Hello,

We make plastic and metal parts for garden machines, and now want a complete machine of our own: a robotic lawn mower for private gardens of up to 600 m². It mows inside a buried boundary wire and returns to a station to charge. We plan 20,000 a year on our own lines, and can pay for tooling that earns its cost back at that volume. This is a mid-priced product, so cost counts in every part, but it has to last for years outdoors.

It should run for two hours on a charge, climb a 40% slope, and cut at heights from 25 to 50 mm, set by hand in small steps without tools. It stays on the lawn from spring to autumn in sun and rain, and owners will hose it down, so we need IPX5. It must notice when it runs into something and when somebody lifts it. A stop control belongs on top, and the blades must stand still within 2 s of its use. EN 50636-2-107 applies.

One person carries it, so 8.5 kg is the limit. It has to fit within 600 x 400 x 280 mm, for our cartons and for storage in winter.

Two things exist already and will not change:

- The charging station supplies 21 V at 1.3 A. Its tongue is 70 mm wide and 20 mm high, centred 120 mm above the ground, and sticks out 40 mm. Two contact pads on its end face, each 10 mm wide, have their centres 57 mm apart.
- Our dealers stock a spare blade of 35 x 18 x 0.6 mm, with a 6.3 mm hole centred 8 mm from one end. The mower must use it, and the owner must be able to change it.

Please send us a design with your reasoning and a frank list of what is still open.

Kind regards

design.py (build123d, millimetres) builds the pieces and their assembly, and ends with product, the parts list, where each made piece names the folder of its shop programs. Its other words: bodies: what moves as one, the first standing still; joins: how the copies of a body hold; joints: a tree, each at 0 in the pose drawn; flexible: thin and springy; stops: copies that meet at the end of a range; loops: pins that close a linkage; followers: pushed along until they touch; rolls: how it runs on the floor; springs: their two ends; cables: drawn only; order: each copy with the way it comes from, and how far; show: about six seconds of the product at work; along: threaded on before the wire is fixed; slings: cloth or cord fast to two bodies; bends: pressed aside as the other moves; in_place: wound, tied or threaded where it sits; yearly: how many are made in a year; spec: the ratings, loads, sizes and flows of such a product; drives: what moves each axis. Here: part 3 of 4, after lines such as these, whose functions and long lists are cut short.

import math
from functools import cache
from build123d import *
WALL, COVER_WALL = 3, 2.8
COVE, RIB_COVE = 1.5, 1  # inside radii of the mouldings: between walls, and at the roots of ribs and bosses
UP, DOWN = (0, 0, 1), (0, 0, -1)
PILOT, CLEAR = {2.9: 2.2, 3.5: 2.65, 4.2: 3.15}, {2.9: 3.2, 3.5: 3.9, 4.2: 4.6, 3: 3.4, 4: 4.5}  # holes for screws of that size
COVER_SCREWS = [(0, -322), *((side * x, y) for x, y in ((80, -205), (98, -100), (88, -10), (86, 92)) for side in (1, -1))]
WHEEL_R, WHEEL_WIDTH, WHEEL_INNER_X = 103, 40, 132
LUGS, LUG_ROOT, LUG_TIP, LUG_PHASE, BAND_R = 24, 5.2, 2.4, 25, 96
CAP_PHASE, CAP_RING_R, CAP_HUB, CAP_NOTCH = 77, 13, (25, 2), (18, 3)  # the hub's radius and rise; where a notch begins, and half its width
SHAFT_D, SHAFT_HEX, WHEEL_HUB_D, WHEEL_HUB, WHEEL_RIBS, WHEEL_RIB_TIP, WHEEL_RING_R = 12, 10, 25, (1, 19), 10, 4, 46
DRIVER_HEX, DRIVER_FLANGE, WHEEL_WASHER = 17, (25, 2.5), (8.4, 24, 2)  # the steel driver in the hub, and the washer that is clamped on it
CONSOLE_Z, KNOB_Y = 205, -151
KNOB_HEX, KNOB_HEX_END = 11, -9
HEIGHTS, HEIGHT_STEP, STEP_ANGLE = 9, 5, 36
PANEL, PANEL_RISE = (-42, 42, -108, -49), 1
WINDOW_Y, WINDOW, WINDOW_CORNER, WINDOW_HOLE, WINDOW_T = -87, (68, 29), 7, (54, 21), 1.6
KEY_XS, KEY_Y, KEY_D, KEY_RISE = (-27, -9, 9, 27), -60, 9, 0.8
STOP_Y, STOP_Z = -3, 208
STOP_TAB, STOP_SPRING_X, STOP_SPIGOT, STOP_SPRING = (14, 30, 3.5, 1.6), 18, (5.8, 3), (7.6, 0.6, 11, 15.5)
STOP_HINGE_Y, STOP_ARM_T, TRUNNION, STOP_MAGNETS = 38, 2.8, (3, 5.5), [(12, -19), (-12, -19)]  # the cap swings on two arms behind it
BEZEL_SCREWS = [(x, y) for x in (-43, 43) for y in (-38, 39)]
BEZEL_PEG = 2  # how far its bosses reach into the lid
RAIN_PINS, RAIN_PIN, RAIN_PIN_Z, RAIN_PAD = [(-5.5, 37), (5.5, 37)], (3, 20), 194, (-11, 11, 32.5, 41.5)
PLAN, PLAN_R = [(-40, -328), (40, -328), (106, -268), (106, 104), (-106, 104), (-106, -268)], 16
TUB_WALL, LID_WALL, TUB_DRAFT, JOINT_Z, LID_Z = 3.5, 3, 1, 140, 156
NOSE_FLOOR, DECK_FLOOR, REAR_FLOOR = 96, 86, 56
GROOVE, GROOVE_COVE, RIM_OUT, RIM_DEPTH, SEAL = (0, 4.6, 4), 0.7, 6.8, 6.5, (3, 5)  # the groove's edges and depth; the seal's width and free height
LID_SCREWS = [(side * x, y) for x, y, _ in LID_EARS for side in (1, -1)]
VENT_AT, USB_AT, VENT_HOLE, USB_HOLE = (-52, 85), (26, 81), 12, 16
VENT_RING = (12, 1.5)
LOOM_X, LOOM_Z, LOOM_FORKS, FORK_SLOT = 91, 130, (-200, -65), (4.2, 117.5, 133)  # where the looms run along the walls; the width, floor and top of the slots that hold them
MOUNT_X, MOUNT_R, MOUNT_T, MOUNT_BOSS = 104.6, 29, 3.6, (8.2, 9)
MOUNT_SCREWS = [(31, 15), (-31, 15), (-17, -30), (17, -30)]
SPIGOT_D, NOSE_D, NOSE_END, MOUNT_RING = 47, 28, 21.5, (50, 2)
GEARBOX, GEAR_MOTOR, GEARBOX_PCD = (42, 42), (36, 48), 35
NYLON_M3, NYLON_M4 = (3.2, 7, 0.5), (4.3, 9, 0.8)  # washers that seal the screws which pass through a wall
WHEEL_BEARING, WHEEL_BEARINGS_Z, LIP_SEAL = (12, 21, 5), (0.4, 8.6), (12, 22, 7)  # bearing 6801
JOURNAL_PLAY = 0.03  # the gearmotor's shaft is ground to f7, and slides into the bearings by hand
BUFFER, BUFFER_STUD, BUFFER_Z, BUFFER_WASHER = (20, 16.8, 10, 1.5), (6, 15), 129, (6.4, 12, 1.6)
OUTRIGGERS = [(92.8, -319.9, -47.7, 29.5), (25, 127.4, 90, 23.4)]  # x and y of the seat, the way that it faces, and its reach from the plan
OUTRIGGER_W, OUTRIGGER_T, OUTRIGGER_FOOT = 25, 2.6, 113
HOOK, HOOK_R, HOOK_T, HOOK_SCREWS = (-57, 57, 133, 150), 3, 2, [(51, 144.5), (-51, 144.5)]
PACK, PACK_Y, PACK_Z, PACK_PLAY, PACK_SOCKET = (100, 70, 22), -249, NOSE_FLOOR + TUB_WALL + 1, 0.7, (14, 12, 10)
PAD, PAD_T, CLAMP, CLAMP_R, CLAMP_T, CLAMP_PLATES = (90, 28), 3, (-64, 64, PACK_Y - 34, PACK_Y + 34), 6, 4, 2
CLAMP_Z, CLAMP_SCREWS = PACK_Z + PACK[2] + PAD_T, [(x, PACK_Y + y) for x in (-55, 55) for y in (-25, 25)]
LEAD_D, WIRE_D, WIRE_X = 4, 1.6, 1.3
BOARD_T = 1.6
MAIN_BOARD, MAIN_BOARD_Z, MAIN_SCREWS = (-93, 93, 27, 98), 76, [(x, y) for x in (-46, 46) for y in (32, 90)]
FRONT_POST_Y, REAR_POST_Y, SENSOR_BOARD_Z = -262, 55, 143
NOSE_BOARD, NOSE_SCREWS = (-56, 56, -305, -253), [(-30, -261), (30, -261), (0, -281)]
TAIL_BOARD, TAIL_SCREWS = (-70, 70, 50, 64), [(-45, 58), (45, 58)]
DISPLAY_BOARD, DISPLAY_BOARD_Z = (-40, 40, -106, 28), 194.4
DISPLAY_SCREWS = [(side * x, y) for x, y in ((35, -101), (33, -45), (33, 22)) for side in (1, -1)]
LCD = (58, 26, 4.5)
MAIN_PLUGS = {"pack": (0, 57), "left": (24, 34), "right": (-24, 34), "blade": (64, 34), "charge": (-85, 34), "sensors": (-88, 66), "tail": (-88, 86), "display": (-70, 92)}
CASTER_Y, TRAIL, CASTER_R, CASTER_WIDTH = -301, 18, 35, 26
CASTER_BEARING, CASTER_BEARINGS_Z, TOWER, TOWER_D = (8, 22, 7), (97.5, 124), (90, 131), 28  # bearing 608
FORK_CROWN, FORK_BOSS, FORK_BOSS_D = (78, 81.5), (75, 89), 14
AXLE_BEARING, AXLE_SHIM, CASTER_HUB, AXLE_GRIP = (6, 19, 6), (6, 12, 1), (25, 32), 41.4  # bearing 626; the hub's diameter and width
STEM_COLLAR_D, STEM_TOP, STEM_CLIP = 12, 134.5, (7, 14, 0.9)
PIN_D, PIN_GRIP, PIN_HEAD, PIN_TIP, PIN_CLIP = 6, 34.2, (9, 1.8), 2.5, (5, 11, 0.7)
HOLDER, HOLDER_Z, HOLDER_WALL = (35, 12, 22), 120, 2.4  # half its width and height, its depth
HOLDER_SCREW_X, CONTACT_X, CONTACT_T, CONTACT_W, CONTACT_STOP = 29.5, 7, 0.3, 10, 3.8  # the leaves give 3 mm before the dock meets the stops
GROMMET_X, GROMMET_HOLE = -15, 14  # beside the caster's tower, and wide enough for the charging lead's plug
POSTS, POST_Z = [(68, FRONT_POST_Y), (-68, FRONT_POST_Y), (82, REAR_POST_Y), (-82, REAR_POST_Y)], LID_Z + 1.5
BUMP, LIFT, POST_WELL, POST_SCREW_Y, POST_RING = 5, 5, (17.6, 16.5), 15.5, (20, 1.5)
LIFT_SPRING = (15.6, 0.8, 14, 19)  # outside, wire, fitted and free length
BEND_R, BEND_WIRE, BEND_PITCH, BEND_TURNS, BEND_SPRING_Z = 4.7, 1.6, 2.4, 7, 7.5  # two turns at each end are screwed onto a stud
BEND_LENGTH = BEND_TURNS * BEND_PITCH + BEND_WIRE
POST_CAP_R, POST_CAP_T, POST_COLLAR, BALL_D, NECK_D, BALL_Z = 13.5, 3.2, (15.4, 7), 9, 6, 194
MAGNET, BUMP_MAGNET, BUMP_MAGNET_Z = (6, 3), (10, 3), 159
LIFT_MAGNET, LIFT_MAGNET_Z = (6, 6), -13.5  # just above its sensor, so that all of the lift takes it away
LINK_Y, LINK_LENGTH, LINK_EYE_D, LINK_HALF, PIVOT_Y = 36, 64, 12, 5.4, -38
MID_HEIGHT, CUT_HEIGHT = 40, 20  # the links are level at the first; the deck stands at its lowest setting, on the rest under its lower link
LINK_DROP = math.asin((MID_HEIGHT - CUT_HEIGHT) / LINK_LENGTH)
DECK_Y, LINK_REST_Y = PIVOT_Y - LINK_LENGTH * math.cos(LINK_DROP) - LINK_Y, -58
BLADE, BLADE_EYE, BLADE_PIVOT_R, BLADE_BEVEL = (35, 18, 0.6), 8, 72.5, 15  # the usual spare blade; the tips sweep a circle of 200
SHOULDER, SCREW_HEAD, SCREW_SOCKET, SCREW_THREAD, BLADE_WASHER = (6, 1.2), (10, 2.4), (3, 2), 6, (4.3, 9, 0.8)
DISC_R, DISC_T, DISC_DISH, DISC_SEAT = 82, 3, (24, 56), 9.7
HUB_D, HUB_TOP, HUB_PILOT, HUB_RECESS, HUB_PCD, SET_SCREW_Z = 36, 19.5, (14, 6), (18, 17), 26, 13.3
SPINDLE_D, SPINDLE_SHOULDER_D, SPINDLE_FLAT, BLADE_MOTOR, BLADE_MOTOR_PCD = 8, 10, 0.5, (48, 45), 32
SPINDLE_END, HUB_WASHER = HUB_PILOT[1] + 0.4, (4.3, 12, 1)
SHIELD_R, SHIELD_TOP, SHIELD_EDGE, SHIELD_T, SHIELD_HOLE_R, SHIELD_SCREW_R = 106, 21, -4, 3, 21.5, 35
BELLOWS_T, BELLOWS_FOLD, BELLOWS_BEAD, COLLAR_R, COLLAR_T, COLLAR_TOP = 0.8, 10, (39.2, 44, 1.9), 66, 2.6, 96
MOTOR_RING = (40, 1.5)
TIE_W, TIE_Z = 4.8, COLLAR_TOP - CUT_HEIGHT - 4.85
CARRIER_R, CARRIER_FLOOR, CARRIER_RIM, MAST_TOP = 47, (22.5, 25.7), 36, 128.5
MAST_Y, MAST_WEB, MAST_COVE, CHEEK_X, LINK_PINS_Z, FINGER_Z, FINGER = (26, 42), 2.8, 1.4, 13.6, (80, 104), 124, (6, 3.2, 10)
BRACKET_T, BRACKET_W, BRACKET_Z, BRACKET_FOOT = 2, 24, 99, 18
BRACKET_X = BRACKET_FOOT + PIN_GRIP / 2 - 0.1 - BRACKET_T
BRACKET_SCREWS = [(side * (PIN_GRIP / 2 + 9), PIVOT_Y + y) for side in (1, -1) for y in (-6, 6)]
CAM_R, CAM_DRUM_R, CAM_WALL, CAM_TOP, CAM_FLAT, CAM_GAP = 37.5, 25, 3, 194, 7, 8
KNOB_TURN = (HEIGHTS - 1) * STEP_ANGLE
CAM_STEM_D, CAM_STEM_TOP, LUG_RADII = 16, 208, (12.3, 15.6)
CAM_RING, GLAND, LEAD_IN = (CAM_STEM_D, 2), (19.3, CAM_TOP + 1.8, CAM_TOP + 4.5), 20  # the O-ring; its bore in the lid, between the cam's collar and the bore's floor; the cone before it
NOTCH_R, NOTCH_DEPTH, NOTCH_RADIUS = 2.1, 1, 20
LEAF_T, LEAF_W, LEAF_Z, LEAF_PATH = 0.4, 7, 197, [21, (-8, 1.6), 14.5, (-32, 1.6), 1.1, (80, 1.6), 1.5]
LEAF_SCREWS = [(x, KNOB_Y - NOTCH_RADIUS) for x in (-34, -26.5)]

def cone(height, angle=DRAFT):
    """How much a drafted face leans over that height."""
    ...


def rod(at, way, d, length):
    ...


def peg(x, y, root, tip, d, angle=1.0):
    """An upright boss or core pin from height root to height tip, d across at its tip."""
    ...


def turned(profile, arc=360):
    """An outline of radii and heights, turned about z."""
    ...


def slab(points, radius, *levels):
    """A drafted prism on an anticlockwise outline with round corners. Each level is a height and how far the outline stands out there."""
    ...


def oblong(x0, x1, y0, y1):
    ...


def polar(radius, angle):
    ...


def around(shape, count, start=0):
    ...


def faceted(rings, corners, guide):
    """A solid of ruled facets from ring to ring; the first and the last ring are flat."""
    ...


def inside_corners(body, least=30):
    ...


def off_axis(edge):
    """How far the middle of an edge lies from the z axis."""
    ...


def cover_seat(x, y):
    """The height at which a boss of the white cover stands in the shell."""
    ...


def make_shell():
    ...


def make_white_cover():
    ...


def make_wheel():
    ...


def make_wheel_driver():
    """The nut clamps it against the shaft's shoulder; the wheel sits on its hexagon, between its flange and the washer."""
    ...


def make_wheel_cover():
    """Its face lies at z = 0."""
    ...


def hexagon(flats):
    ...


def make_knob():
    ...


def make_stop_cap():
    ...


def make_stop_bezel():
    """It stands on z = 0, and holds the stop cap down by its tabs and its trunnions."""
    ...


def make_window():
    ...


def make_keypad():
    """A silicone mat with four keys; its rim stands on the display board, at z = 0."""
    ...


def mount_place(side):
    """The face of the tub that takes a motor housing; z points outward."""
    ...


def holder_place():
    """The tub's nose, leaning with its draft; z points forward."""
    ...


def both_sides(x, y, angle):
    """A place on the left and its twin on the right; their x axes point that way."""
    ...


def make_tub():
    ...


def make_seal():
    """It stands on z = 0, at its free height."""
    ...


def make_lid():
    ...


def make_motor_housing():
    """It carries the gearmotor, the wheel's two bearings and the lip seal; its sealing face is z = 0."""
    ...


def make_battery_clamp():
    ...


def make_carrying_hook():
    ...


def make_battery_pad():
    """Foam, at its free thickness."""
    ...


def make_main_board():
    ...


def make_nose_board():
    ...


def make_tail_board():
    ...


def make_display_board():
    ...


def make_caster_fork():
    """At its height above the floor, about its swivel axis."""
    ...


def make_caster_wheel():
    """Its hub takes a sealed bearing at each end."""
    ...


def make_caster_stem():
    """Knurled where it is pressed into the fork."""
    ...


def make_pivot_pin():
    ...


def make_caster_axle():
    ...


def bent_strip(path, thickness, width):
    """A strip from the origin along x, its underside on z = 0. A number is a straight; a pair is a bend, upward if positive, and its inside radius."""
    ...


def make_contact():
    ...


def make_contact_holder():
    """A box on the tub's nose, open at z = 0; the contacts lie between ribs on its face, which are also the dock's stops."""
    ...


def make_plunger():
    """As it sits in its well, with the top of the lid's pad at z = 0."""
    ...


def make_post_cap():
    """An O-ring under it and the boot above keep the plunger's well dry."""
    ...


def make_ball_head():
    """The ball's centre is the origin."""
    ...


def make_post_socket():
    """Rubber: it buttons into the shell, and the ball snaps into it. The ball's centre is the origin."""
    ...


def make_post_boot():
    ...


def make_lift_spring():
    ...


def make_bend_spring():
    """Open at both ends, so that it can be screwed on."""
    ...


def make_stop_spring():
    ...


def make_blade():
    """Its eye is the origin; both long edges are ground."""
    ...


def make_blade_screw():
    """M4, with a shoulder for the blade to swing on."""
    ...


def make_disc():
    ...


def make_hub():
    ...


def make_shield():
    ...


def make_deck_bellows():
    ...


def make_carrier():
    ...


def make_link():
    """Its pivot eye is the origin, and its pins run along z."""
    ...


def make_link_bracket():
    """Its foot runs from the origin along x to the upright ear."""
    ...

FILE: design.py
def cam_steps(lift, inner, outer, core_top):
    """All that lies under the cam's eight treads and the ramps up to them, round a core."""
    first, lowest = 90 - KNOB_TURN / 2, CUT_HEIGHT + FINGER_Z - FINGER[0] / 2 + lift
    treads = [(first + CAM_GAP - 2, lowest - 1.5)]
    treads += [(first + k * STEP_ANGLE + way * (CAM_FLAT + 6 * (k * way == HEIGHTS - 1)), lowest + k * HEIGHT_STEP) for k in range(1, HEIGHTS) for way in (-1, 1)]
    ring = lambda r, z=None: [Vector(*polar(r, a), z or height) for a, height in treads]
    return faceted([ring(outer, 120), ring(outer), ring(inner), ring(inner - 1, core_top)], list(range(len(treads))), ring(outer))


def stop_lug():
    """The knob's end stops: one of these on the lid, one opposite it on the cam."""
    half = (360 - KNOB_TURN) / 4
    inner, outer = LUG_RADII
    return [polar(r, 90 + a) for r, a in ((inner - 1, -half), (outer, -half), (outer, half), (inner - 1, half))]


def make_cam():
    """At its middle setting. At the lowest the finger stands in the gap before the first ramp, and the lid goes straight on and off."""
    reach, floor = KNOB_TURN - CAM_GAP + CAM_FLAT + 4, CONSOLE_Z + KNOB_HEX_END
    with BuildPart() as cam:
        ledge = turned([(CAM_DRUM_R - 1, 130), (CAM_R, 130), (CAM_R - 0.9, 190), (CAM_DRUM_R - 1, 190)], reach).rotate(Axis.Z, 90 - KNOB_TURN / 2 + CAM_GAP)
        add(ledge & cam_steps(0, 20, 46, 191))
        add(peg(0, 0, 130, CAM_TOP, 2 * CAM_DRUM_R - 1.2, 0.9))
        add(cam_steps(-CAM_WALL, 18, 48, 186), mode=Mode.SUBTRACT)
        add([peg(0, 0, CAM_TOP, CAM_STEM_TOP, CAM_STEM_D - 0.3, 0.8), peg(0, 0, CAM_TOP, GLAND[1], GLAND[0] - 0.7)])  # the collar pushes the O-ring into the lid
        add(slab([(-x, -y) for x, y in stop_lug()], 0, (CAM_TOP, 0), (CAM_TOP + 6, -0.07)) - peg(0, 0, CAM_TOP - 1, CAM_TOP + 7, 2 * LUG_RADII[0]))
        add([peg(0, 0, 130, CAM_TOP - CAM_WALL, 2 * (CAM_DRUM_R - CAM_WALL) - 0.6, 0.9), peg(0, 0, CAM_TOP - CAM_WALL, floor - 2.5, CAM_STEM_D - 5.4)], mode=Mode.SUBTRACT)
        fillet([edge for edge in inside_corners(cam.part) if off_axis(edge) > LUG_RADII[1] + 1 and edge.length > CAM_WALL + 0.5], COVE)  # under the drum's top, and along the treads
        add([slab(hexagon(KNOB_HEX), 0, (floor, 0.05), (CAM_STEM_TOP, 0.19)), rod((0, 0, floor - 3), UP, CLEAR[4.2], 4)], mode=Mode.SUBTRACT)
        notch = rod((0, LEAF_W / 2 + 0.6 - NOTCH_RADIUS, CAM_TOP + NOTCH_R - NOTCH_DEPTH), (0, -1, 0), 2 * NOTCH_R, 12)
        add([notch.rotate(Axis.Z, (k - HEIGHTS // 2) * STEP_ANGLE) for k in range(HEIGHTS)], mode=Mode.SUBTRACT)
    return cam.part


@cache
def leaf_nose():
    """Where the lowest point of the detent's nose lies in the leaf."""
    strip = bent_strip(LEAF_PATH, LEAF_T, LEAF_W)
    centre = min((e.arc_center for e in strip.edges().filter_by(GeomType.CIRCLE) if abs(e.radius - LEAF_PATH[-2][1]) < 0.01 and e.length > 1.5), key=lambda p: p.Z)
    return centre.X, centre.Z - LEAF_PATH[-2][1] - LEAF_T


def make_detent_leaf():
    with BuildPart() as leaf:
        add(bent_strip(LEAF_PATH, LEAF_T, LEAF_W))
        with Locations(*[(leaf_nose()[0] + x, 0) for x, _ in LEAF_SCREWS]):
            Hole(CLEAR[2.9] / 2, depth=1)
    return leaf.part


# Bought parts


def tapping_screw(d, length):
    head, high = 1.9 * d, 0.83 * d
    with BuildPart() as screw:
        add(turned([(0, -length), (0.1 * d, -length), (d / 2, 0.8 * d - length), (d / 2, 0), (head / 2, 0), (head / 2, 0.58 * high), (0.33 * head, high), (0, high)]))
        with Locations((0, 0, high)):
            for turn in (0, 90):
                Box(0.9 * d, 0.2 * d, high, rotation=(0, 0, turn), mode=Mode.SUBTRACT)
    return screw.part


def machine_screw(d, length, head, high, socket=0.0):
    """A pan or button head, with a cross recess or a hexagon socket."""
    with BuildPart() as screw:
        add(turned([(0, -length), (0.39 * d, -length), (d / 2, 0.12 * d - length), (d / 2, 0), (head / 2, 0), (head / 2, (0.15 if socket else 0.45) * high), (0.29 * head, high), (0, high)]))
        if socket:
            add(slab(hexagon(socket), 0, (0.4 * high, 0), (high, 0)), mode=Mode.SUBTRACT)
        else:
            with Locations((0, 0, high)):
                for turn in (0, 90):
                    Box(0.9 * d, 0.2 * d, high, rotation=(0, 0, turn), mode=Mode.SUBTRACT)
    return screw.part


def make_set_screw():
    with BuildPart() as screw:
        add(turned([(0, -12), (1.55, -12), (2, -11.5), (2, 0), (0, 0)]))
        add(slab(hexagon(2), 0, (-2.5, 0), (0, 0)), mode=Mode.SUBTRACT)
    return screw.part


def nut(d, flats, high, insert=0.0):
    with BuildPart() as part:
        add(slab(hexagon(flats), 0, (0, 0), (high, 0)))
        if insert:
            add(peg(0, 0, high, high + insert, 0.8 * flats, 20))
        Cylinder(d / 2, 3 * (high + insert), mode=Mode.SUBTRACT)
    return part.part


def ring(bore, outside, width, start=0):
    with BuildPart() as part:
        add(turned(oblong(bore / 2, outside / 2, start, start + width)))
    return part.part


def bearing_rings(size):
    bore, outside, width = size
    race = bore + 0.32 * (outside - bore)
    seal, rim = race / 2 + 0.05, (bore + 0.8 * (outside - bore)) / 2
    with BuildPart() as outer:
        add(turned([(seal, 0.25), (rim, 0.25), (rim, 0), (outside / 2, 0), (outside / 2, width), (rim, width), (rim, width - 0.25), (seal, width - 0.25)]))
    return ring(bore, race, width), outer.part


def e_clip(groove, outside, thickness):
    with BuildPart() as clip:
        add(ring(groove, outside, thickness))
        with Locations((outside / 2, 0)):
            Box(outside, 0.82 * groove, 3, mode=Mode.SUBTRACT)
    return clip.part


def o_ring(bore, cord):
    with BuildPart() as part:
        Torus((bore + cord) / 2, cord / 2)
    return part.part


def pellet(d, length, edge):
    """A magnet or a dowel pin."""
    with BuildPart() as part:
        Cylinder(d / 2, length, align=(Align.CENTER, Align.CENTER, Align.MIN))
        chamfer(part.edges().filter_by(GeomType.CIRCLE), edge)
    return part.part


def make_lip_seal():
    """Its air side lies on z = 0."""
    r, h, w = LIP_SEAL[0] / 2, (LIP_SEAL[1] - LIP_SEAL[0]) / 2, LIP_SEAL[2]
    case = [(0.93, 0), (1, 0.1), (1, 0.9), (0.93, 1), (0.76, 1), (0.72, 0.95), (0.72, 0.28)]
    lip = [(0.3, 0.28), (0.25, 0.42), (0.3, 0.56), (0.3, 0.76), (0.36, 0.8), (0.36, 0.88), (0.3, 0.95), (0.23, 0.95), (0, 0.72), (0.205, 0.28), (0.22, 0)]
    with BuildPart() as seal:
        add(turned([(r + a * h, b * w) for a, b in case] + [(r + a * w, b * w) for a, b in lip]))
    return seal.part


def grommet(hole, pierced=()):
    """For that hole in the tub's wall, whose outer face is z = 0. Its skin is pierced at each x for a lead of that diameter, and grips it."""
    r, panel = hole / 2, TUB_WALL
    with BuildPart() as part:
        add(turned([(0, 2), (r + 1.2, 2), (r + 2, 1.2), (r + 2, 0), (r, 0), (r, -panel), (r + 1.1, -panel), (r + 1.1, -panel - 0.6), (r - 0.6, -panel - 2),
                    (r - 2, -panel - 2), (r - 2, 1.2), (0, 1.2)]))
        for x, d in pierced:
            add(rod((x, 0, 0), UP, 0.875 * d, 3), mode=Mode.SUBTRACT)
    return part.part


def make_buffer():
    """The rubber of a buffer; it reaches round the edge of the plate, which seats on z = 0."""
    d, tip, high, plate = BUFFER
    with BuildPart() as buffer:
        with Locations((0, 0, -high / 2)):
            Cone(tip / 2, d / 2, high)
        fillet(buffer.edges().group_by(Axis.Z)[0], 1.2)
        with Locations((0, 0, -plate / 2)):
            Cylinder(d / 2 - 1, plate, mode=Mode.SUBTRACT)
    return buffer.part


def make_buffer_stud():
    (d, _, _, plate), (stud, length) = BUFFER, BUFFER_STUD
    with BuildPart() as part:
        with Locations((0, 0, length / 2)):
            Cylinder(stud / 2, length)
        chamfer(part.edges().group_by(Axis.Z)[-1], 0.6)
        with Locations((0, 0, -plate / 2)):
            Cylinder(d / 2 - 1, plate)
    return part.part


def make_vent():
    """A high-flow vent that snaps into a 12 mm hole, with a groove for its O-ring; it passes the air that the deck's bellows moves."""
    r, cord = VENT_HOLE / 2, VENT_RING[1]
    with BuildPart() as vent:
        add(turned([(0, 5), (r + 2, 5), (r + 3, 4), (r + 3, 0), (r + cord + 0.5, 0), (r + cord + 0.5, 0.75 * cord), (r, 0.75 * cord),
                    (r, -LID_WALL), (r + 0.5, -LID_WALL), (r - 0.5, -LID_WALL - 3), (r - 1.6, -LID_WALL - 3), (r - 1.6, 2), (0, 2)]))
    return vent.part


def make_cable_tie():
    r = COLLAR_R + BELLOWS_T + 0.1
    with BuildPart() as tie:
        add(ring(2 * r, 2 * r + 2.6, TIE_W))
        with Locations((r + 2.9, 0, TIE_W / 2)):
            Box(5, 6, TIE_W)
    return tie.part


def make_ring_terminal():
    with BuildPart() as terminal:
        with BuildSketch():
            Circle(3.3)
            Rectangle(3.4, 8, align=(Align.CENTER, Align.MIN))
            Circle(1.6, mode=Mode.SUBTRACT)
        extrude(amount=0.7)
        add(rod((0, 4.5, 1.6), (0, 1, 0), 3.2, 3.5))
    return terminal.part


def make_gearmotor():
    """Its face is z = 0."""
    (gear_d, gear), (motor_d, motor) = GEARBOX, GEAR_MOTOR
    with BuildPart() as case:
        add(turned([(SHAFT_D / 2 + 0.02, 0), (gear_d / 2 - 0.4, 0), (gear_d / 2, -0.4), (gear_d / 2, -gear), (motor_d / 2, -gear), (motor_d / 2, 8 - gear - motor),
                    (motor_d / 2 - 0.5, 8 - gear - motor), (motor_d / 2 - 0.5, 1 - gear - motor), (motor_d / 2 - 1.5, -gear - motor), (0, -gear - motor), (0, -16), (SHAFT_D / 2 + 0.02, -16)]))
        add(around(rod((GEARBOX_PCD / 2, 0, 0), DOWN, 3, 8), 4), mode=Mode.SUBTRACT)
    return case.part


def make_wheel_shaft():
    """The gearmotor's output: a journal, a hexagon for the wheel and an M8 end."""
    start, end = (WHEEL_INNER_X + z - MOUNT_X for z in WHEEL_HUB)
    with BuildPart() as shaft:
        add(rod((0, 0, -16), UP, SHAFT_D - JOURNAL_PLAY, start + 16))
        add(slab(hexagon(SHAFT_HEX), 0, (start, 0), (end - 0.6, 0)))
        add(turned([(0, start), (4, start), (4, end + 13), (3.3, end + 13.7), (0, end + 13.7)]))
    return shaft.part


def make_blade_motor():
    (d, length), face = BLADE_MOTOR, CARRIER_FLOOR[1]
    with BuildPart() as case:
        add(turned([(SPINDLE_SHOULDER_D / 2 + 0.02, face), (d / 2 - 0.4, face), (d / 2, face + 0.4), (d / 2, face + length - 2), (d / 2 - 2, face + length), (0, face + length),
                    (0, face + length - 6), (SPINDLE_SHOULDER_D / 2 + 0.02, face + length - 6)]))
        add(around(rod((BLADE_MOTOR_PCD / 2, 0, face), UP, 4, 8), 3, 30), mode=Mode.SUBTRACT)
    return case.part


def make_blade_spindle():
    """The blade motor's shaft: a shoulder for the hub, a flat for its set screw, and an M4 hole in its end."""
    r, shoulder, top = SPINDLE_D / 2, SPINDLE_SHOULDER_D / 2, CARRIER_FLOOR[1] + BLADE_MOTOR[1] - 6
    with BuildPart() as shaft:
        add(turned([(2, SPINDLE_END), (r - 0.4, SPINDLE_END), (r, SPINDLE_END + 0.4), (r, HUB_RECESS[1]), (shoulder, HUB_RECESS[1]), (shoulder, top), (0, top),
                    (0, SPINDLE_END + 12), (2, SPINDLE_END + 12)]))
        with Locations((-SPINDLE_D / 2, 0, SET_SCREW_Z)):
            Box(2 * SPINDLE_FLAT, SPINDLE_D, 5, mode=Mode.SUBTRACT)
    return shaft.part


def make_battery():
    """Five 18650 cells side by side in their holder, with the protection board along one end."""
    width, depth, height = PACK
    with BuildPart() as pack:
        with BuildSketch(Plane.XZ):
            with Locations((0, height / 2)):
                Rectangle(width - height, height - 4)
                with GridLocations((width - height) / 4, 0, 5, 1):
                    Circle(height / 2)
        extrude(amount=depth / 2 - 2.5, both=True)
        with Locations((0, 2 - depth / 2, height / 2), (0, depth / 2 - 2, height / 2)):
            Box(width - height, 4, height)
        with Locations((width / 2 + PACK_SOCKET[0] / 2 - 2, 0, height / 2)):  # its keyed socket, which opens sideways
            Box(*PACK_SOCKET)
    return pack.part


def make_lcd():
    with BuildPart() as lcd:
        Box(*LCD, align=(Align.CENTER, Align.CENTER, Align.MIN))
        with Locations((0, 0, LCD[2])):
            Box(LCD[0] - 7, LCD[1] - 8, 0.8, mode=Mode.SUBTRACT)
    return lcd.part


SIDES, FLIP, AFT = (1, -1), Rot(180, 0, 0), (0, 1, 0)
DECK, CASTER = Pos(0, DECK_Y, CUT_HEIGHT), Pos(0, CASTER_Y, 0)
MOUNTS, NOSE = [mount_place(side).location for side in SIDES], holder_place().location
WHEELS = [mount * Location((0, 0, WHEEL_INNER_X - MOUNT_X), (0, 0, LUG_PHASE)) for mount in MOUNTS]
BLADES = [DECK * Rot(0, 0, k * 120) * Pos(BLADE_PIVOT_R, 0) for k in range(3)]
CONTACTS = [NOSE * Rot(0, 0, turn) * Pos(CONTACT_X, 0, HOLDER[2]) for turn in (0, 180)]
TERMINALS = [place * Location((0, 0, -HOLDER_WALL), (0, 0, 90)) * FLIP for place in CONTACTS]
LINK_Z = [MID_HEIGHT + z for z in LINK_PINS_Z]
AXLES = [(PIVOT_Y, z) for z in LINK_Z] + [(DECK_Y + LINK_Y, CUT_HEIGHT + z) for z in LINK_PINS_Z]  # of the four pivot pins
CASTER_AXLE, KNOB = (0, CASTER_Y + TRAIL, CASTER_R), Location((0, KNOB_Y, 0), (0, 0, KNOB_TURN / 2))
BUFFERS = [place * Location((0, 0, BUFFER_Z), (0, 90, 0)) for x, y, angle, _ in OUTRIGGERS for place in both_sides(x, y, angle)]
KEYS_Z, HOOK_Z = DISPLAY_BOARD_Z + BOARD_T, OUTRIGGER_FOOT - LIFT - HOOK_T


def facing(at, way, x_dir=None):
    return Plane(origin=at, x_dir=x_dir, z_dir=way).location


if __name__ == "__main__":
    wheel_inner, wheel_outer = bearing_rings(WHEEL_BEARING)
    caster_inner, caster_outer = bearing_rings(CASTER_BEARING)
    axle_inner, axle_outer = bearing_rings(AXLE_BEARING)
    hub_ends = [facing(CASTER_AXLE, (side, 0, 0)) * Pos(0, 0, CASTER_HUB[1] / 2) for side in SIDES]
    axle = facing(CASTER_AXLE, (1, 0, 0), DOWN) * Pos(0, 0, AXLE_GRIP / 2)
    wheel_seats = [mount * Pos(0, 0, z) for mount in MOUNTS for z in WHEEL_BEARINGS_Z]
    gearbox_screws = [mount * Pos(*polar(GEARBOX_PCD / 2, k * 90), MOUNT_T) for mount in MOUNTS for k in range(4)]
    pins = [facing((PIN_GRIP / 2, y, z), (1, 0, 0), (0, 0, -1)) for y, z in AXLES]
    finger, web = DECK * facing((0, MAST_Y[0], FINGER_Z), (0, -1, 0)), MAST_WEB - 2 * cone(FINGER_Z - LINK_PINS_Z[0], 0.5)
    wheel, wheel_cover, housing, gearmotor, wheel_shaft = make_wheel(), make_wheel_cover(), make_motor_housing(), make_gearmotor(), make_wheel_shaft()
    blade, blade_screw, link, bracket, pin, contact = make_blade(), make_blade_screw(), make_link(), make_link_bracket(), make_pivot_pin(), make_contact()
    plunger, post_cap, ball_head, socket, boot = make_plunger(), make_post_cap(), make_ball_head(), make_post_socket(), make_post_boot()
    lift_spring, bend_spring, stop_spring, lip_seal, terminal = make_lift_spring(), make_bend_spring(), make_stop_spring(), make_lip_seal(), make_ring_terminal()
    st29x65, st29x8, st29x95, st35x95, st35x13, st35x16 = (tapping_screw(*size) for size in ((2.9, 6.5), (2.9, 8), (2.9, 9.5), (3.5, 9.5), (3.5, 13), (3.5, 16)))
    st42x13, st42x16, st42x19 = (tapping_screw(4.2, length) for length in (13, 16, 19))
    clamp, wheel_driver, post_ring, stop_magnet = make_battery_clamp(), make_wheel_driver(), o_ring(*POST_RING), pellet(*MAGNET, 0.2)
    buffer, buffer_stud, m6_washer, m6_nut, shim = make_buffer(), make_buffer_stud(), ring(*BUFFER_WASHER), nut(6, 10, 5.2, 1.8), ring(*AXLE_SHIM)
    (m3x10, m3x20), m4x10, m3_nut = (machine_screw(3, length, 5.6, 2.4) for length in (10, 20)), machine_screw(4, 10, 7.6, 2.2, 2.5), nut(3, 5.5, 2.4, 1.6)
    m8_washer, m8_nut, insert, clip = ring(*WHEEL_WASHER), nut(8, 13, 6.8, 2.4), ring(4, 5, 6, -6), e_clip(*PIN_CLIP)
    mount_ring, lift_magnet, rain_pin = o_ring(*MOUNT_RING), pellet(*LIFT_MAGNET, 0.2), pellet(*RAIN_PIN, 0.4)
    blade_washer, nylon_m3, nylon_m4, wave_washer = ring(*BLADE_WASHER), ring(*NYLON_M3), ring(*NYLON_M4), ring(3.2, 7, 0.5)
    bezel_screws = [Pos(x, y, CONSOLE_Z - LID_WALL - BEZEL_PEG) * FLIP for x, y in BEZEL_SCREWS]
    holder_screws = [NOSE * Pos(side * HOLDER_SCREW_X, 0, -TUB_WALL) * FLIP for side in SIDES]
    assembly = Compound(children=[
        Location() * make_tub(),  # Tub-1
        Pos(0, 0, JOINT_Z - GROOVE[2]) * make_seal(),  # Lid seal-1
        Location() * make_lid(),  # Lid-1
        *[Pos(x, y, JOINT_Z + LID_WALL) * st35x13 for x, y in LID_SCREWS],  # Lid screw
        Pos(*VENT_AT, LID_Z) * make_vent(),  # Vent-1
        Pos(*VENT_AT, LID_Z + 0.375 * VENT_RING[1]) * o_ring(*VENT_RING),  # Vent O-ring-1
        Pos(*USB_AT, REAR_FLOOR) * FLIP * grommet(USB_HOLE),  # Service plug-1
        *[place * Pos(0, 0, 0.04) * FLIP * buffer for place in BUFFERS],  # Buffer
        *[place * Pos(0, 0, 0.04) * FLIP * buffer_stud for place in BUFFERS],  # Buffer stud
        *[place * Pos(0, 0, -TUB_WALL - 0.02) * FLIP * m6_washer for place in BUFFERS],  # Buffer washer
        *[place * Pos(0, 0, -TUB_WALL - 0.02 - BUFFER_WASHER[2]) * FLIP * m6_nut for place in BUFFERS],  # Buffer nut
        *[mount * housing for mount in MOUNTS],  # Motor housing
        *[mount * Pos(0, 0, 0.375 * MOUNT_RING[1]) * mount_ring for mount in MOUNTS],  # Housing O-ring
        *[mount * Pos(x, y, MOUNT_BOSS[1] + MOUNT_T) * st42x13 for mount in MOUNTS for x, y in MOUNT_SCREWS],  # Housing screw
        *[mount * gearmotor for mount in MOUNTS],  # Gearmotor
        *[mount * Rot(0, 0, LUG_PHASE) * wheel_shaft for mount in MOUNTS],  # Gearmotor shaft
        *[place * nylon_m3 for place in gearbox_screws],  # Gearmotor washer
        *[place * Pos(0, 0, NYLON_M3[2]) * m3x10 for place in gearbox_screws],  # Gearmotor screw
        *[seat * wheel_outer for seat in wheel_seats],  # Wheel bearing outer
        *[seat * wheel_inner for seat in wheel_seats],  # Wheel bearing inner
        *[mount * Pos(0, 0, WHEEL_BEARINGS_Z[1] + WHEEL_BEARING[2] + LIP_SEAL[2]) * FLIP * lip_seal for mount in MOUNTS],  # Wheel seal
        *[place * wheel for place in WHEELS],  # Wheel
        *[place * wheel_driver for place in WHEELS],  # Wheel driver
        *[place * Pos(0, 0, WHEEL_HUB[1]) * m8_washer for place in WHEELS],  # Wheel washer
        *[place * Pos(0, 0, WHEEL_HUB[1] + WHEEL_WASHER[2]) * m8_nut for place in WHEELS],  # Wheel nut
        *[place * Location((0, 0, WHEEL_WIDTH), (0, 0, CAP_PHASE - LUG_PHASE)) * wheel_cover for place in WHEELS],  # Wheel cover
        CASTER * make_caster_fork(),  # Caster fork-1
        CASTER * Pos(0, 0, FORK_BOSS[0]) * make_caster_stem(),  # Caster stem-1
        facing(CASTER_AXLE, (1, 0, 0)) * make_caster_wheel(),  # Caster wheel-1
        *[end * FLIP * axle_outer for end in hub_ends],  # Axle bearing outer
        *[end * FLIP * axle_inner for end in hub_ends],  # Axle bearing inner
        *[end * shim for end in hub_ends],  # Axle shim
        axle * make_caster_axle(),  # Caster axle-1
        axle * Pos(0, 0, -AXLE_GRIP - PIN_CLIP[2]) * clip,  # Axle clip-1
        *[CASTER * Pos(0, 0, z) * caster_outer for z in CASTER_BEARINGS_Z],  # Caster bearing outer
        *[CASTER * Pos(0, 0, z) * caster_inner for z in CASTER_BEARINGS_Z],  # Caster bearing inner
        CASTER * Pos(0, 0, TOWER[0]) * lip_seal,  # Caster seal-1
        CASTER * Pos(0, 0, CASTER_BEARINGS_Z[1] + CASTER_BEARING[2]) * e_clip(*STEM_CLIP),  # Stem clip-1
        *[place * pin for place in pins],  # Pivot pin
        *[place * Pos(0, 0, -PIN_GRIP - PIN_CLIP[2]) * clip for place in pins],  # Pin clip
        *[Location((side * BRACKET_X, PIVOT_Y, BRACKET_Z), (0, 0, 90 + side * 90)) * bracket for side in SIDES],  # Link bracket
        *[Pos(x, y, BRACKET_Z + BRACKET_T) * st35x95 for x, y in BRACKET_SCREWS],  # Bracket screw
        *[facing((0, PIVOT_Y, z), (1, 0, 0), (0, -math.cos(LINK_DROP), -math.sin(LINK_DROP))) * link for z in LINK_Z],  # Deck link
        DECK * make_carrier(),  # Motor carrier-1
        finger * ring(FINGER[1], FINGER[0], FINGER[2]),  # Cam finger-1
        finger * Pos(0, 0, FINGER[2]) * m3x20,  # Finger screw-1
        finger * Pos(0, 0, -web) * FLIP * m3_nut,  # Finger nut-1
        DECK * Pos(0, 0, CARRIER_FLOOR[1] - 0.375 * MOTOR_RING[1]) * o_ring(*MOTOR_RING),  # Motor O-ring-1
        DECK * make_blade_motor(),  # Blade motor-1
        DECK * make_blade_spindle(),  # Blade motor shaft-1
        *[DECK * Pos(*polar(BLADE_MOTOR_PCD / 2, 30 + k * 120), CARRIER_FLOOR[0]) * FLIP * m4x10 for k in range(3)],  # Blade motor screw
        DECK * make_deck_bellows(),  # Deck bellows-1
        DECK * Location((0, 0, TIE_Z), (0, 0, -62)) * make_cable_tie(),  # Bellows tie-1
        DECK * make_shield(),  # Blade shield-1
        *[DECK * Pos(*polar(SHIELD_SCREW_R, 45 + k * 90), SHIELD_TOP - SHIELD_T) * FLIP * st35x13 for k in range(4)],  # Shield screw
        DECK * make_hub(),  # Disc hub-1
        DECK * facing((SPINDLE_FLAT - SPINDLE_D / 2 - 12, 0, SET_SCREW_Z), (-1, 0, 0)) * make_set_screw(),  # Hub set screw-1
        DECK * Pos(0, 0, HUB_PILOT[1]) * FLIP * ring(*HUB_WASHER),  # Hub washer-1
        DECK * Pos(0, 0, HUB_PILOT[1] - HUB_WASHER[2]) * FLIP * m4x10,  # Hub screw-1
        DECK * make_disc(),  # Blade disc-1
        *[DECK * Pos(*polar(HUB_PCD / 2, k * 120), DISC_SEAT - DISC_T) * FLIP * m4x10 for k in range(3)],  # Disc screw
        *[place * Pos(0, 0, SHOULDER[1] + BLADE_WASHER[2]) * FLIP * insert for place in BLADES],  # Disc insert
        *[place * Pos(0, 0, SHOULDER[1]) * blade_washer for place in BLADES],  # Blade washer
        *[place * blade for place in BLADES],  # Blade
        *[place * FLIP * blade_screw for place in BLADES],  # Blade screw
        KNOB * make_cam(),  # Height cam-1
        Pos(0, KNOB_Y, (GLAND[1] + GLAND[2]) / 2) * o_ring(*CAM_RING),  # Cam O-ring-1
        KNOB * Pos(0, 0, CONSOLE_Z) * make_knob(),  # Height knob-1
        Pos(0, KNOB_Y, CONSOLE_Z + KNOB_HEX_END - 2.5) * FLIP * st42x13,  # Knob screw-1
        Pos(-leaf_nose()[0], KNOB_Y - NOTCH_RADIUS, LEAF_Z - LEAF_T) * make_detent_leaf(),  # Detent leaf-1
        *[Pos(x, y, LEAF_Z - LEAF_T) * FLIP * st29x65 for x, y in LEAF_SCREWS],  # Leaf screw
        Pos(0, WINDOW_Y, CONSOLE_Z + PANEL_RISE - WINDOW_T) * make_window(),  # Window-1
        Pos(0, KEY_Y, KEYS_Z) * make_keypad(),  # Keypad-1
        Pos(0, 0, DISPLAY_BOARD_Z) * make_display_board(),  # Display board-1
        Pos(0, WINDOW_Y, KEYS_Z) * make_lcd(),  # LCD-1

        *[Pos(x, y, DISPLAY_BOARD_Z) * FLIP * st29x8 for x, y in DISPLAY_SCREWS],  # Display screw
        Pos(0, STOP_Y, STOP_Z) * make_stop_cap(),  # Stop cap-1
        *[Pos(x, y, STOP_Z + 0.4) * stop_magnet for x, y in STOP_MAGNETS],  # Stop magnet
        *[Pos(side * STOP_SPRING_X, STOP_Y, CONSOLE_Z) * stop_spring for side in SIDES],  # Stop spring
        Pos(0, 0, CONSOLE_Z) * make_stop_bezel(),  # Stop bezel-1
        *[place * nylon_m3 for place in bezel_screws],  # Bezel washer
        *[place * Pos(0, 0, NYLON_M3[2]) * st29x95 for place in bezel_screws],  # Bezel screw
        *[Pos(x, y, RAIN_PIN_Z) * rain_pin for x, y in RAIN_PINS],  # Rain electrode
        Pos(0, 0, MAIN_BOARD_Z) * make_main_board(),  # Main board-1
        *[Pos(x, y, MAIN_BOARD_Z + BOARD_T) * st29x95 for x, y in MAIN_SCREWS],  # Main board screw
        Pos(0, 0, SENSOR_BOARD_Z) * make_nose_board(),  # Sensor board-1
        Pos(0, 0, SENSOR_BOARD_Z) * make_tail_board(),  # Tail board-1
        *[Pos(x, y, SENSOR_BOARD_Z) * FLIP * st29x95 for x, y in NOSE_SCREWS + TAIL_SCREWS],  # Sensor board screw
        Pos(0, PACK_Y, PACK_Z) * make_battery(),  # Battery pack-1
        Pos(0, PACK_Y, PACK_Z + PACK[2]) * make_battery_pad(),  # Battery pad-1
        *[Pos(0, 0, CLAMP_Z + k * CLAMP_T) * clamp for k in range(CLAMP_PLATES)],  # Battery clamp
        *[Pos(x, y, CLAMP_Z + CLAMP_PLATES * CLAMP_T) * st42x19 for x, y in CLAMP_SCREWS],  # Clamp screw
        NOSE * make_contact_holder(),  # Contact holder-1
        *[place * nylon_m4 for place in holder_screws],  # Holder washer
        *[place * Pos(0, 0, NYLON_M4[2]) * st35x16 for place in holder_screws],  # Holder screw
        NOSE * Pos(GROMMET_X, 0) * grommet(GROMMET_HOLE, [(side * WIRE_X, WIRE_D) for side in SIDES]),  # Nose grommet-1
        *[place * Pos(-CONTACT_W / 2, 0) * contact for place in CONTACTS],  # Charging contact
        *[place * Pos(0, 0, CONTACT_T) * m3x10 for place in CONTACTS],  # Contact screw
        *[place * terminal for place in TERMINALS],  # Contact terminal
        *[place * Pos(0, 0, 0.7) * wave_washer for place in TERMINALS],  # Contact washer
        *[place * Pos(0, 0, 1.2) * m3_nut for place in TERMINALS],  # Contact nut
        *[Pos(x, y, POST_Z) * plunger for x, y in POSTS],  # Post plunger
        *[Pos(x, y, POST_Z + LIFT_MAGNET_Z) * lift_magnet for x, y in POSTS],  # Lift magnet
        *[Pos(x, y, POST_Z - LIFT_SPRING[2]) * lift_spring for x, y in POSTS],  # Lift spring
        *[Pos(x, y, POST_Z + 0.375 * POST_RING[1]) * post_ring for x, y in POSTS],  # Post O-ring
        *[Pos(x, y, POST_Z) * post_cap for x, y in POSTS],  # Post cap
        *[Pos(x, y + way * POST_SCREW_Y, POST_Z + POST_CAP_T) * st29x95 for x, y in POSTS for way in SIDES],  # Post screw
        *[Pos(x, y, POST_Z + BEND_SPRING_Z) * bend_spring for x, y in POSTS],  # Bump spring
        *[Pos(x, y, POST_Z) * boot for x, y in POSTS],  # Post boot
        *[Pos(x, y, BALL_Z) * ball_head for x, y in POSTS],  # Ball head
        *[Pos(x, y, BALL_Z) * socket for x, y in POSTS],  # Ball socket
        Location() * make_shell(),  # Shell-1
        Pos(0, FRONT_POST_Y, BUMP_MAGNET_Z) * pellet(*BUMP_MAGNET, 0.2),  # Bump magnet-1
        Location() * make_white_cover(),  # Top cover-1
        *[Pos(x, y, cover_seat(x, y) - WALL) * FLIP * st35x13 for x, y in COVER_SCREWS],  # Cover screw
        Pos(0, 0, HOOK_Z) * make_carrying_hook(),  # Carrying hook-1
        *[Pos(x, y, HOOK_Z) * FLIP * st42x16 for x, y in HOOK_SCREWS],  # Hook screw
    ])


def copies(name, *numbers):
    return [f"{name}-{k}" for k in numbers]


def all_of(name, count):
    return copies(name, *range(1, count + 1))


def made(folder, material, finish, **more):
    return {"folder": folder, "material": material, "finish": finish, **more}


def put(names, way=UP, travel=40, **more):
    return {"put": [names] if isinstance(names, str) else names, "from": list(way), "travel": travel, **more}


def tapped(d, pitch, circle, count, start, z0, z1):
    places = [polar(circle / 2, start + k * 360 / count) for k in range(count)]
    return [{"male": False, "d": d, "pitch": pitch, "from": [*p, z0], "to": [*p, z1]} for p in places]


def hinge(name, on, moves, at, axis, **more):
    return {"name": name, "type": "hinge", "on": on, "moves": moves, "at": list(at), "axis": list(axis), **more}


def link_angle(height):
    """How far the links have turned when the blades stand at that height."""
    return math.degrees(LINK_DROP + math.asin((height - MID_HEIGHT) / LINK_LENGTH))


def drive_steps(k):
    """A wheel drive is built on the bench, and goes into the tub from outside. Only the empty housing goes under the press: no force passes through the gears."""
    out, back = (SIDES[k - 1], 0, 0), (-SIDES[k - 1], 0, 0)
    bearings = [put([f"Wheel bearing outer-{n}", f"Wheel bearing inner-{n}"], way, 30) for n, way in ((2 * k - 1, back), (2 * k, out))]
    return [{"group": f"drive {k}", "steps": [{"put": [f"Motor housing-{k}"]}, *bearings, put([f"Gearmotor-{k}", f"Gearmotor shaft-{k}"], back, 70),
                                              *(put(copies(name, *range(4 * k - 3, 4 * k + 1)), out, 30) for name in ("Gearmotor washer", "Gearmotor screw")),
                                              put(f"Wheel seal-{k}", out, 50), put(f"Housing O-ring-{k}", back, 100)]},
            put(f"@drive {k}", out, 100), put(copies("Housing screw", *range(4 * k - 3, 4 * k + 1)), out, 20)]


def wheel_steps(k):
    out, back = (SIDES[k - 1], 0, 0), (-SIDES[k - 1], 0, 0)
    return [{"group": f"wheel {k}", "steps": [{"put": [f"Wheel-{k}"]}, put(f"Wheel driver-{k}", back, 25)]}, put(f"@wheel {k}", out, 45),
            *(put(f"{name}-{k}", out, 45) for name in ("Wheel washer", "Wheel nut", "Wheel cover"))]


def buffer_steps(k):
    """A buffer is dropped into its slot with washer and nut on its stud, and is then turned tight."""
    back = (BUFFERS[k - 1] * Pos(0, 0, -1)).position - BUFFERS[k - 1].position
    return [{"group": f"buffer {k}", "steps": [{"put": [f"Buffer-{k}", f"Buffer stud-{k}"]}, put(f"Buffer washer-{k}", back, 20), put(f"Buffer nut-{k}", back, 20)]},
            put(f"@buffer {k}", UP, 25)]


def post_steps(k):
    """The bump spring is screwed onto the plunger on the bench, as the plunger turns freely in its well; it is held while the ball head goes in."""
    screwed = {"lead": BEND_PITCH, "at": [*POSTS[k - 1], POST_Z]}
    return [{"group": f"plunger {k}", "steps": [{"put": [f"Post plunger-{k}"]}, put(f"Lift magnet-{k}", DOWN, 15), put(f"Bump spring-{k}", UP, 3 * BEND_PITCH, **screwed)]},
            put(f"@plunger {k}", UP, 25), *(put(f"{name}-{k}", UP, 45) for name in ("Lift spring", "Post O-ring", "Post cap")), put(copies("Post screw", 2 * k - 1, 2 * k), UP, 20),
            put(f"Ball head-{k}", UP, 3 * BEND_PITCH, **screwed), put(f"Post boot-{k}", UP, 45)]


def lead(d, *points, colour="black", deck=0):
    """A cable through places and headings; its first few may lie on the deck."""
    return {"d": d, "finish": f"{colour} rubber", "through": [["deck" if k < deck else "chassis", list(at), list(way)] for k, (at, way) in enumerate(points)]}


def plugged(name, dx=0):
    x, y = MAIN_PLUGS[name]
    return [((x + dx, y, MAIN_BOARD_Z + BOARD_T + rise), DOWN) for rise in (12, 0)]


def forked(side, z, dx=0):
    return [((side * LOOM_X + dx, y, z), AFT) for y in LOOM_FORKS]


def charge_lead(k, colour):
    barrel, x, dx, z = (TERMINALS[k] * Pos(0, 8, 1.6)).position, GROMMET_X + SIDES[k] * WIRE_X, SIDES[k] * 0.9, HOLDER_Z
    turn = [((barrel.X, barrel.Y + 9.8, z), (-1, 0, 0)), ((x + 5, barrel.Y + 9.8, z), (-1, 0, 0))] if k == 0 else [((barrel.X - 5, barrel.Y + 5.5, z), AFT)]
    return lead(WIRE_D, (barrel, (SIDES[k], 0, 0)), *turn, ((x, PLAN[0][1] - 2, z), AFT), ((x, PLAN[0][1] + 6, z), AFT), ((x - 10, PLAN[0][1] + 15 + dx, z), (-1, 0.35, 0)),
                ((dx - 68, PACK_Y - 40, z), (-1, 1, 0)), ((dx + 3 - LOOM_X, PACK_Y, z), (-0.2, 1, 0)), *forked(-1, z, dx), ((dx - LOOM_X, -12, LOOM_Z), (0, 1, 0.1)),
                ((dx + MAIN_PLUGS["charge"][0] - 2, 22, LOOM_Z - 2), (0.1, 1, -0.5)), *plugged("charge", dx), colour=colour)


BLACK, CHARCOAL, WHITE, RUBBER = "#1e1e20 plastic", "#38383c plastic", "#e6e5e3 plastic", "black rubber"
WHEEL_DRIVE = "planetary gear motor 42 mm, brushless 18 V 15 W with Hall sensors, 120:1"
DISC_DRIVE = "brushless motor 48 x 45, 18 V 50 W 2500 rpm, sealed ball bearings, Hall sensors"
SHAFT_SEAL = {"bought": "rotary shaft seal 12 x 22 x 7, type A, nbr", "material": "rubber", "finish": RUBBER, "grams": 4.1}
BUFFER_SIZE = "rubber foot with stud 20 x 10, M6 x 15, 17 kg"
LINK_RANGE, BEND_Z = [0, link_angle(DECK_FLOOR - SHIELD_TOP)], POST_Z + BEND_SPRING_Z + BEND_LENGTH / 2
SWAY = math.degrees(math.asin(BUMP / (BALL_Z - BEND_Z)))
DECK_BODY = ["Motor carrier-1", "Cam finger-1", "Finger screw-1", "Finger nut-1", "Motor O-ring-1", "Blade motor-1", *all_of("Blade motor screw", 3), "Blade shield-1", *all_of("Shield screw", 4),
             "Deck bellows-1", *copies("Pivot pin", 3, 4), *copies("Pin clip", 3, 4)]

product = {
    "name": "Robotic lawn mower",
    "yearly": 20000,
    "pieces": {
        "Shell": made("shell", "ASA", CHARCOAL),
        "Top cover": made("white_cover", "ASA", WHITE),
        "Height knob": made("knob", "ASA", WHITE),
        "Stop cap": made("stop_cap", "ASA", "#b8281c plastic"),
        "Stop bezel": made("stop_bezel", "ASA", BLACK),
        "Window": made("window", "PC", "clear"),
        "Keypad": made("keypad", "silicone", "#55565a plastic"),
        "Wheel": made("wheel", "ABS", "#252527 plastic"),
        "Wheel cover": made("wheel_cover", "ASA", "#2c2c2e plastic"),
        "Tub": made("tub", "PP-GF30", BLACK),
        "Lid": made("lid", "ASA", BLACK),
        "Lid seal": made("seal", "silicone", "#c8c8c4 plastic"),
        "Motor housing": made("motor_housing", "PA6-GF30", BLACK),
        "Wheel driver": made("wheel_driver", "sintered steel", "zinc steel"),
        "Battery clamp": made("battery_clamp", "mild steel S235", "zinc steel"),
        "Carrying hook": made("carrying_hook", "galvanised steel DX51D", "zinc steel"),
        "Battery pad": made("battery_pad", "foam", "#404040 plastic"),
        "Main board": made("main_board", "FR4", "green"),
        "Sensor board": made("nose_board", "FR4", "green"),
        "Tail board": made("tail_board", "FR4", "green"),
        "Display board": made("display_board", "FR4", "green"),
        "Caster fork": made("caster_fork", "PA6-GF30", BLACK),
        "Caster wheel": made("caster_wheel", "PA6", BLACK),
        "Caster stem": made("caster_stem", "stainless steel 304", "stainless steel"),
        "Caster axle": made("caster_axle", "stainless steel 304", "stainless steel"),
        "Pivot pin": made("pivot_pin", "cold-heading steel C10C", "zinc steel"),
        "Link bracket": made("link_bracket", "galvanised steel DX51D", "zinc steel"),
        "Deck link": made("link", "PA6-GF30", BLACK),
        "Motor carrier": made("carrier", "PP-GF30", BLACK),
        "Deck bellows": made("deck_bellows", "rubber EPDM", RUBBER, flexible=True),
        "Blade shield": made("shield", "PP-GF30", BLACK),
        "Disc hub": made("hub", "aluminium 6061-T6", "aluminium",
                         threads=tapped(4, 0.7, HUB_PCD, 3, 0, DISC_SEAT, HUB_TOP) + [{"male": False, "d": 4, "pitch": 0.7, "from": [-HUB_D / 2, 0, SET_SCREW_Z], "to": [-SPINDLE_D / 2, 0, SET_SCREW_Z]}]),
        "Blade disc": made("disc", "PA6-GF30", BLACK),
        "Blade": made("blade", "stainless steel 420", "stainless steel"),
        "Blade screw": made("blade_screw", "bolt steel 23MnB4", "zinc steel",
                            threads=[{"male": True, "d": 4, "pitch": 0.7, "from": [0, 0, -SHOULDER[1]], "to": [0, 0, -SHOULDER[1] - SCREW_THREAD]}]),
        "Height cam": made("cam", "acetal (POM)", "#e8e6dc plastic"),
        "Detent leaf": made("detent_leaf", "stainless spring steel 301", "stainless steel", flexible=True),
        "Contact holder": made("contact_holder", "ASA", BLACK),
        "Charging contact": made("contact", "phosphor bronze", "nickel", flexible=True),
        "Post plunger": made("plunger", "PA6", BLACK),
        "Post cap": made("post_cap", "PA6-GF30", BLACK),
        "Ball head": made("ball_head", "PA6", BLACK),
        "Ball socket": made("post_socket", "rubber EPDM", RUBBER),
        "Post boot": made("post_boot", "rubber EPDM", RUBBER, flexible=True),
        "Lift spring": made("lift_spring", "stainless steel 304", "stainless steel"),
        "Bump spring": made("bend_spring", "stainless spring steel 301", "stainless steel", flexible=True),
        "Stop spring": made("stop_spring", "stainless steel 304", "stainless steel"),
        "Gearmotor": {"bought": WHEEL_DRIVE, "material": "steel", "finish": "zinc steel", "grams": 530, "threads": tapped(3, 0.5, GEARBOX_PCD, 4, 0, 0, -8)},
        "Gearmotor shaft": {"bought": WHEEL_DRIVE, "material": "steel", "finish": "steel", "grams": 57,
                            "threads": [{"male": True, "d": 8, "pitch": 1.25, "from": [0, 0, WHEEL_INNER_X + WHEEL_HUB[1] - MOUNT_X], "to": [0, 0, WHEEL_INNER_X + WHEEL_HUB[1] - MOUNT_X + 13.7]}]},
        "Blade motor": {"bought": DISC_DRIVE, "material": "steel", "finish": "aluminium", "grams": 350, "threads": tapped(4, 0.7, BLADE_MOTOR_PCD, 3, 30, CARRIER_FLOOR[1], CARRIER_FLOOR[1] + 8)},
        "Blade motor shaft": {"bought": DISC_DRIVE, "material": "steel", "finish": "steel", "grams": 34, "threads": tapped(4, 0.7, 0, 1, 0, SPINDLE_END, SPINDLE_END + 12)},
        "Battery pack": {"bought": "lithium-ion pack 5S1P 18 V 2.5 Ah with protection board, thermistor and keyed socket", "material": "ABS", "finish": "#2f62b4 plastic", "grams": 270},
        "LCD": {"bought": "LCD module 128 x 32, 58 x 26, 3.3 V, SPI, with backlight", "material": "glass", "finish": "#6f7d74 plastic", "grams": 11},
        "Vent": {"bought": "snap-in high-flow vent with water-repellent mesh for a 12 mm hole, IP65, 6 L/min at 10 mbar", "material": "PA6", "finish": BLACK, "grams": 1.2},
        "Service plug": {"bought": "blanking grommet, EPDM, for a 16 mm hole in a 3.5 mm panel", "material": "rubber", "finish": RUBBER, "grams": 1.5, "flexible": True},
        "Nose grommet": {"bought": "two-wire sealing grommet, EPDM, for a 14 mm hole in a 3.5 mm panel, supplied on the charging lead", "material": "rubber", "finish": RUBBER,
                         "grams": 1.2, "flexible": True},
        "Wheel seal": SHAFT_SEAL, "Caster seal": SHAFT_SEAL,
        "Buffer": {"bought": BUFFER_SIZE, "material": "rubber", "finish": RUBBER, "grams": 2.72},
        "Buffer stud": {"bought": BUFFER_SIZE, "material": "steel", "finish": "zinc steel", "grams": 5.79,
                        "threads": [{"male": True, "d": BUFFER_STUD[0], "pitch": 1, "from": [0, 0, 0], "to": [0, 0, BUFFER_STUD[1]]}]},
        "Wheel washer": {"bought": "large or penny washer ISO7093 M8, 24 x 2, zinc steel", "material": "mild steel", "finish": "zinc steel", "grams": 6.2},
        "Hub washer": {"bought": "large or penny washer ISO7093 M4, 12 x 1, zinc steel", "material": "mild steel", "finish": "zinc steel", "grams": 0.8},
        "Axle shim": {"bought": "shim ring 6 x 12 x 1, stainless steel A2, DIN 988", "material": "stainless steel 304", "finish": "stainless steel", "grams": 0.7},
        "Bellows tie": {"bought": "cable tie 4.8 x 500", "material": "PA6", "finish": BLACK, "grams": 3, "flexible": True},
        **{f"{place} bearing {part}": {"bought": f"sealed ball bearing {size}", "material": "steel", "finish": "steel", "grams": grams}
           for place, size, masses in (("Wheel", "6801-2RS, 12 x 21 x 5", (3.6, 2.4)), ("Caster", "608-2RS, 8 x 22 x 7", (8, 4)), ("Axle", "626-2RS, 6 x 19 x 6", (5.6, 2.5)))
           for part, grams in zip(("outer", "inner"), masses)},
        "Rain electrode": {"bought": "dowel pin 3 x 20, stainless steel A2", "material": "stainless steel 304", "finish": "stainless steel", "grams": 1.1},
        "Cam finger": {"bought": "spacer sleeve 6 x 3.2 x 10, stainless steel", "material": "stainless steel 304", "finish": "stainless steel", "grams": 1.6},
        "Contact terminal": {"bought": "ring terminal M3 for 0.75 mm2, tinned copper", "material": "copper", "finish": "tin", "grams": 0.5},
        # The machine screws of the motors, the hub, the disc and the blades carry a patch of thread lock, which their standard names leave out
        **{name: {"bought": size} for size, names in {
            "ORING 50x2": ["Housing O-ring"], "ORING 40x1.5": ["Motor O-ring"], "ORING 20x1.5": ["Post O-ring"], "ORING 16x2": ["Cam O-ring"], "ORING 12x1.5": ["Vent O-ring"],
            "DIN6799 5": ["Pin clip"], "DIN6799 7": ["Stem clip"],
            "MAGNET 6x3": ["Stop magnet"], "MAGNET 6x6": ["Lift magnet"], "MAGNET 10x3": ["Bump magnet"], "INSERT M4x6": ["Disc insert"],
            "TAPPING 2.9x6.5": ["Leaf screw"], "TAPPING 2.9x8": ["Display screw"], "TAPPING 2.9x9.5": ["Bezel screw", "Main board screw", "Sensor board screw", "Post screw"],
            "TAPPING 3.5x9.5": ["Bracket screw"], "TAPPING 3.5x13": ["Lid screw", "Shield screw", "Cover screw"], "TAPPING 3.5x16": ["Holder screw"],
            "TAPPING 4.2x13": ["Housing screw", "Knob screw"], "TAPPING 4.2x16": ["Hook screw"], "TAPPING 4.2x19": ["Clamp screw"],
            "ISO7045 M3x10": ["Gearmotor screw", "Contact screw"], "ISO7045 M3x20": ["Finger screw"],
            "ISO10511 M3": ["Finger nut", "Contact nut"], "ISO7040 M8": ["Wheel nut"],
            "NYLON M3": ["Gearmotor washer", "Bezel washer"], "NYLON M4": ["Holder washer"],
            "ISO7089 M4": ["Blade washer"], "ISO7089 M6": ["Buffer washer"], "ISO7040 M6": ["Buffer nut"]}.items() for name in names},
        **{name: {"bought": "ISO7380 M4x10", "finish": "zinc flake"} for name in ("Blade motor screw", "Disc screw", "Hub screw")},
        "Hub set screw": {"bought": "ISO4026 M4x12", "finish": "zinc flake"},
        "Axle clip": {"bought": "DIN6799 5", "finish": "stainless steel"},
        "Contact washer": {"bought": "DIN137 M3", "finish": "stainless steel"}},
    "bodies": {
        "chassis": ["Tub-1"],
        **{f"{side} wheel": [f"{name}-{k}" for name in ("Wheel", "Wheel driver", "Wheel cover", "Wheel washer", "Wheel nut", "Gearmotor shaft")] + copies("Wheel bearing inner", 2 * k - 1, 2 * k)
           for k, side in ((1, "left"), (2, "right"))},
        "caster": ["Caster fork-1", "Caster stem-1", "Stem clip-1", *all_of("Caster bearing inner", 2), "Caster axle-1", "Axle clip-1", *all_of("Axle bearing inner", 2), *all_of("Axle shim", 2)],
        "caster wheel": ["Caster wheel-1", *all_of("Axle bearing outer", 2)],
        "lower link": ["Deck link-1"],
        "upper link": ["Deck link-2"],
        "deck": DECK_BODY,  # of the bellows only the bead moves with it; the cuff is tied to the tub
        "disc": ["Blade motor shaft-1", "Disc hub-1", "Hub set screw-1", "Hub washer-1", "Hub screw-1", "Blade disc-1", *all_of("Disc screw", 3), *all_of("Disc insert", 3), *all_of("Blade washer", 3),
                 *all_of("Blade screw", 3)],
        **{f"blade {k}": [f"Blade-{k}"] for k in (1, 2, 3)},
        "knob": ["Height cam-1", "Height knob-1", "Knob screw-1"],
        "stop cap": ["Stop cap-1", *all_of("Stop magnet", 2)],
        # Each plunger lifts by itself, and each spring bends between its plunger and its ball head
        "plungers": [*all_of("Post plunger", 4), *all_of("Lift magnet", 4), *all_of("Bump spring", 4)],
        **{f"post {k}": [f"Ball head-{k}"] for k in (1, 2, 3, 4)},
        "shell": ["Shell-1", "Top cover-1", "Bump magnet-1", *all_of("Cover screw", len(COVER_SCREWS)), *all_of("Ball socket", 4), "Carrying hook-1", *all_of("Hook screw", 2)]},
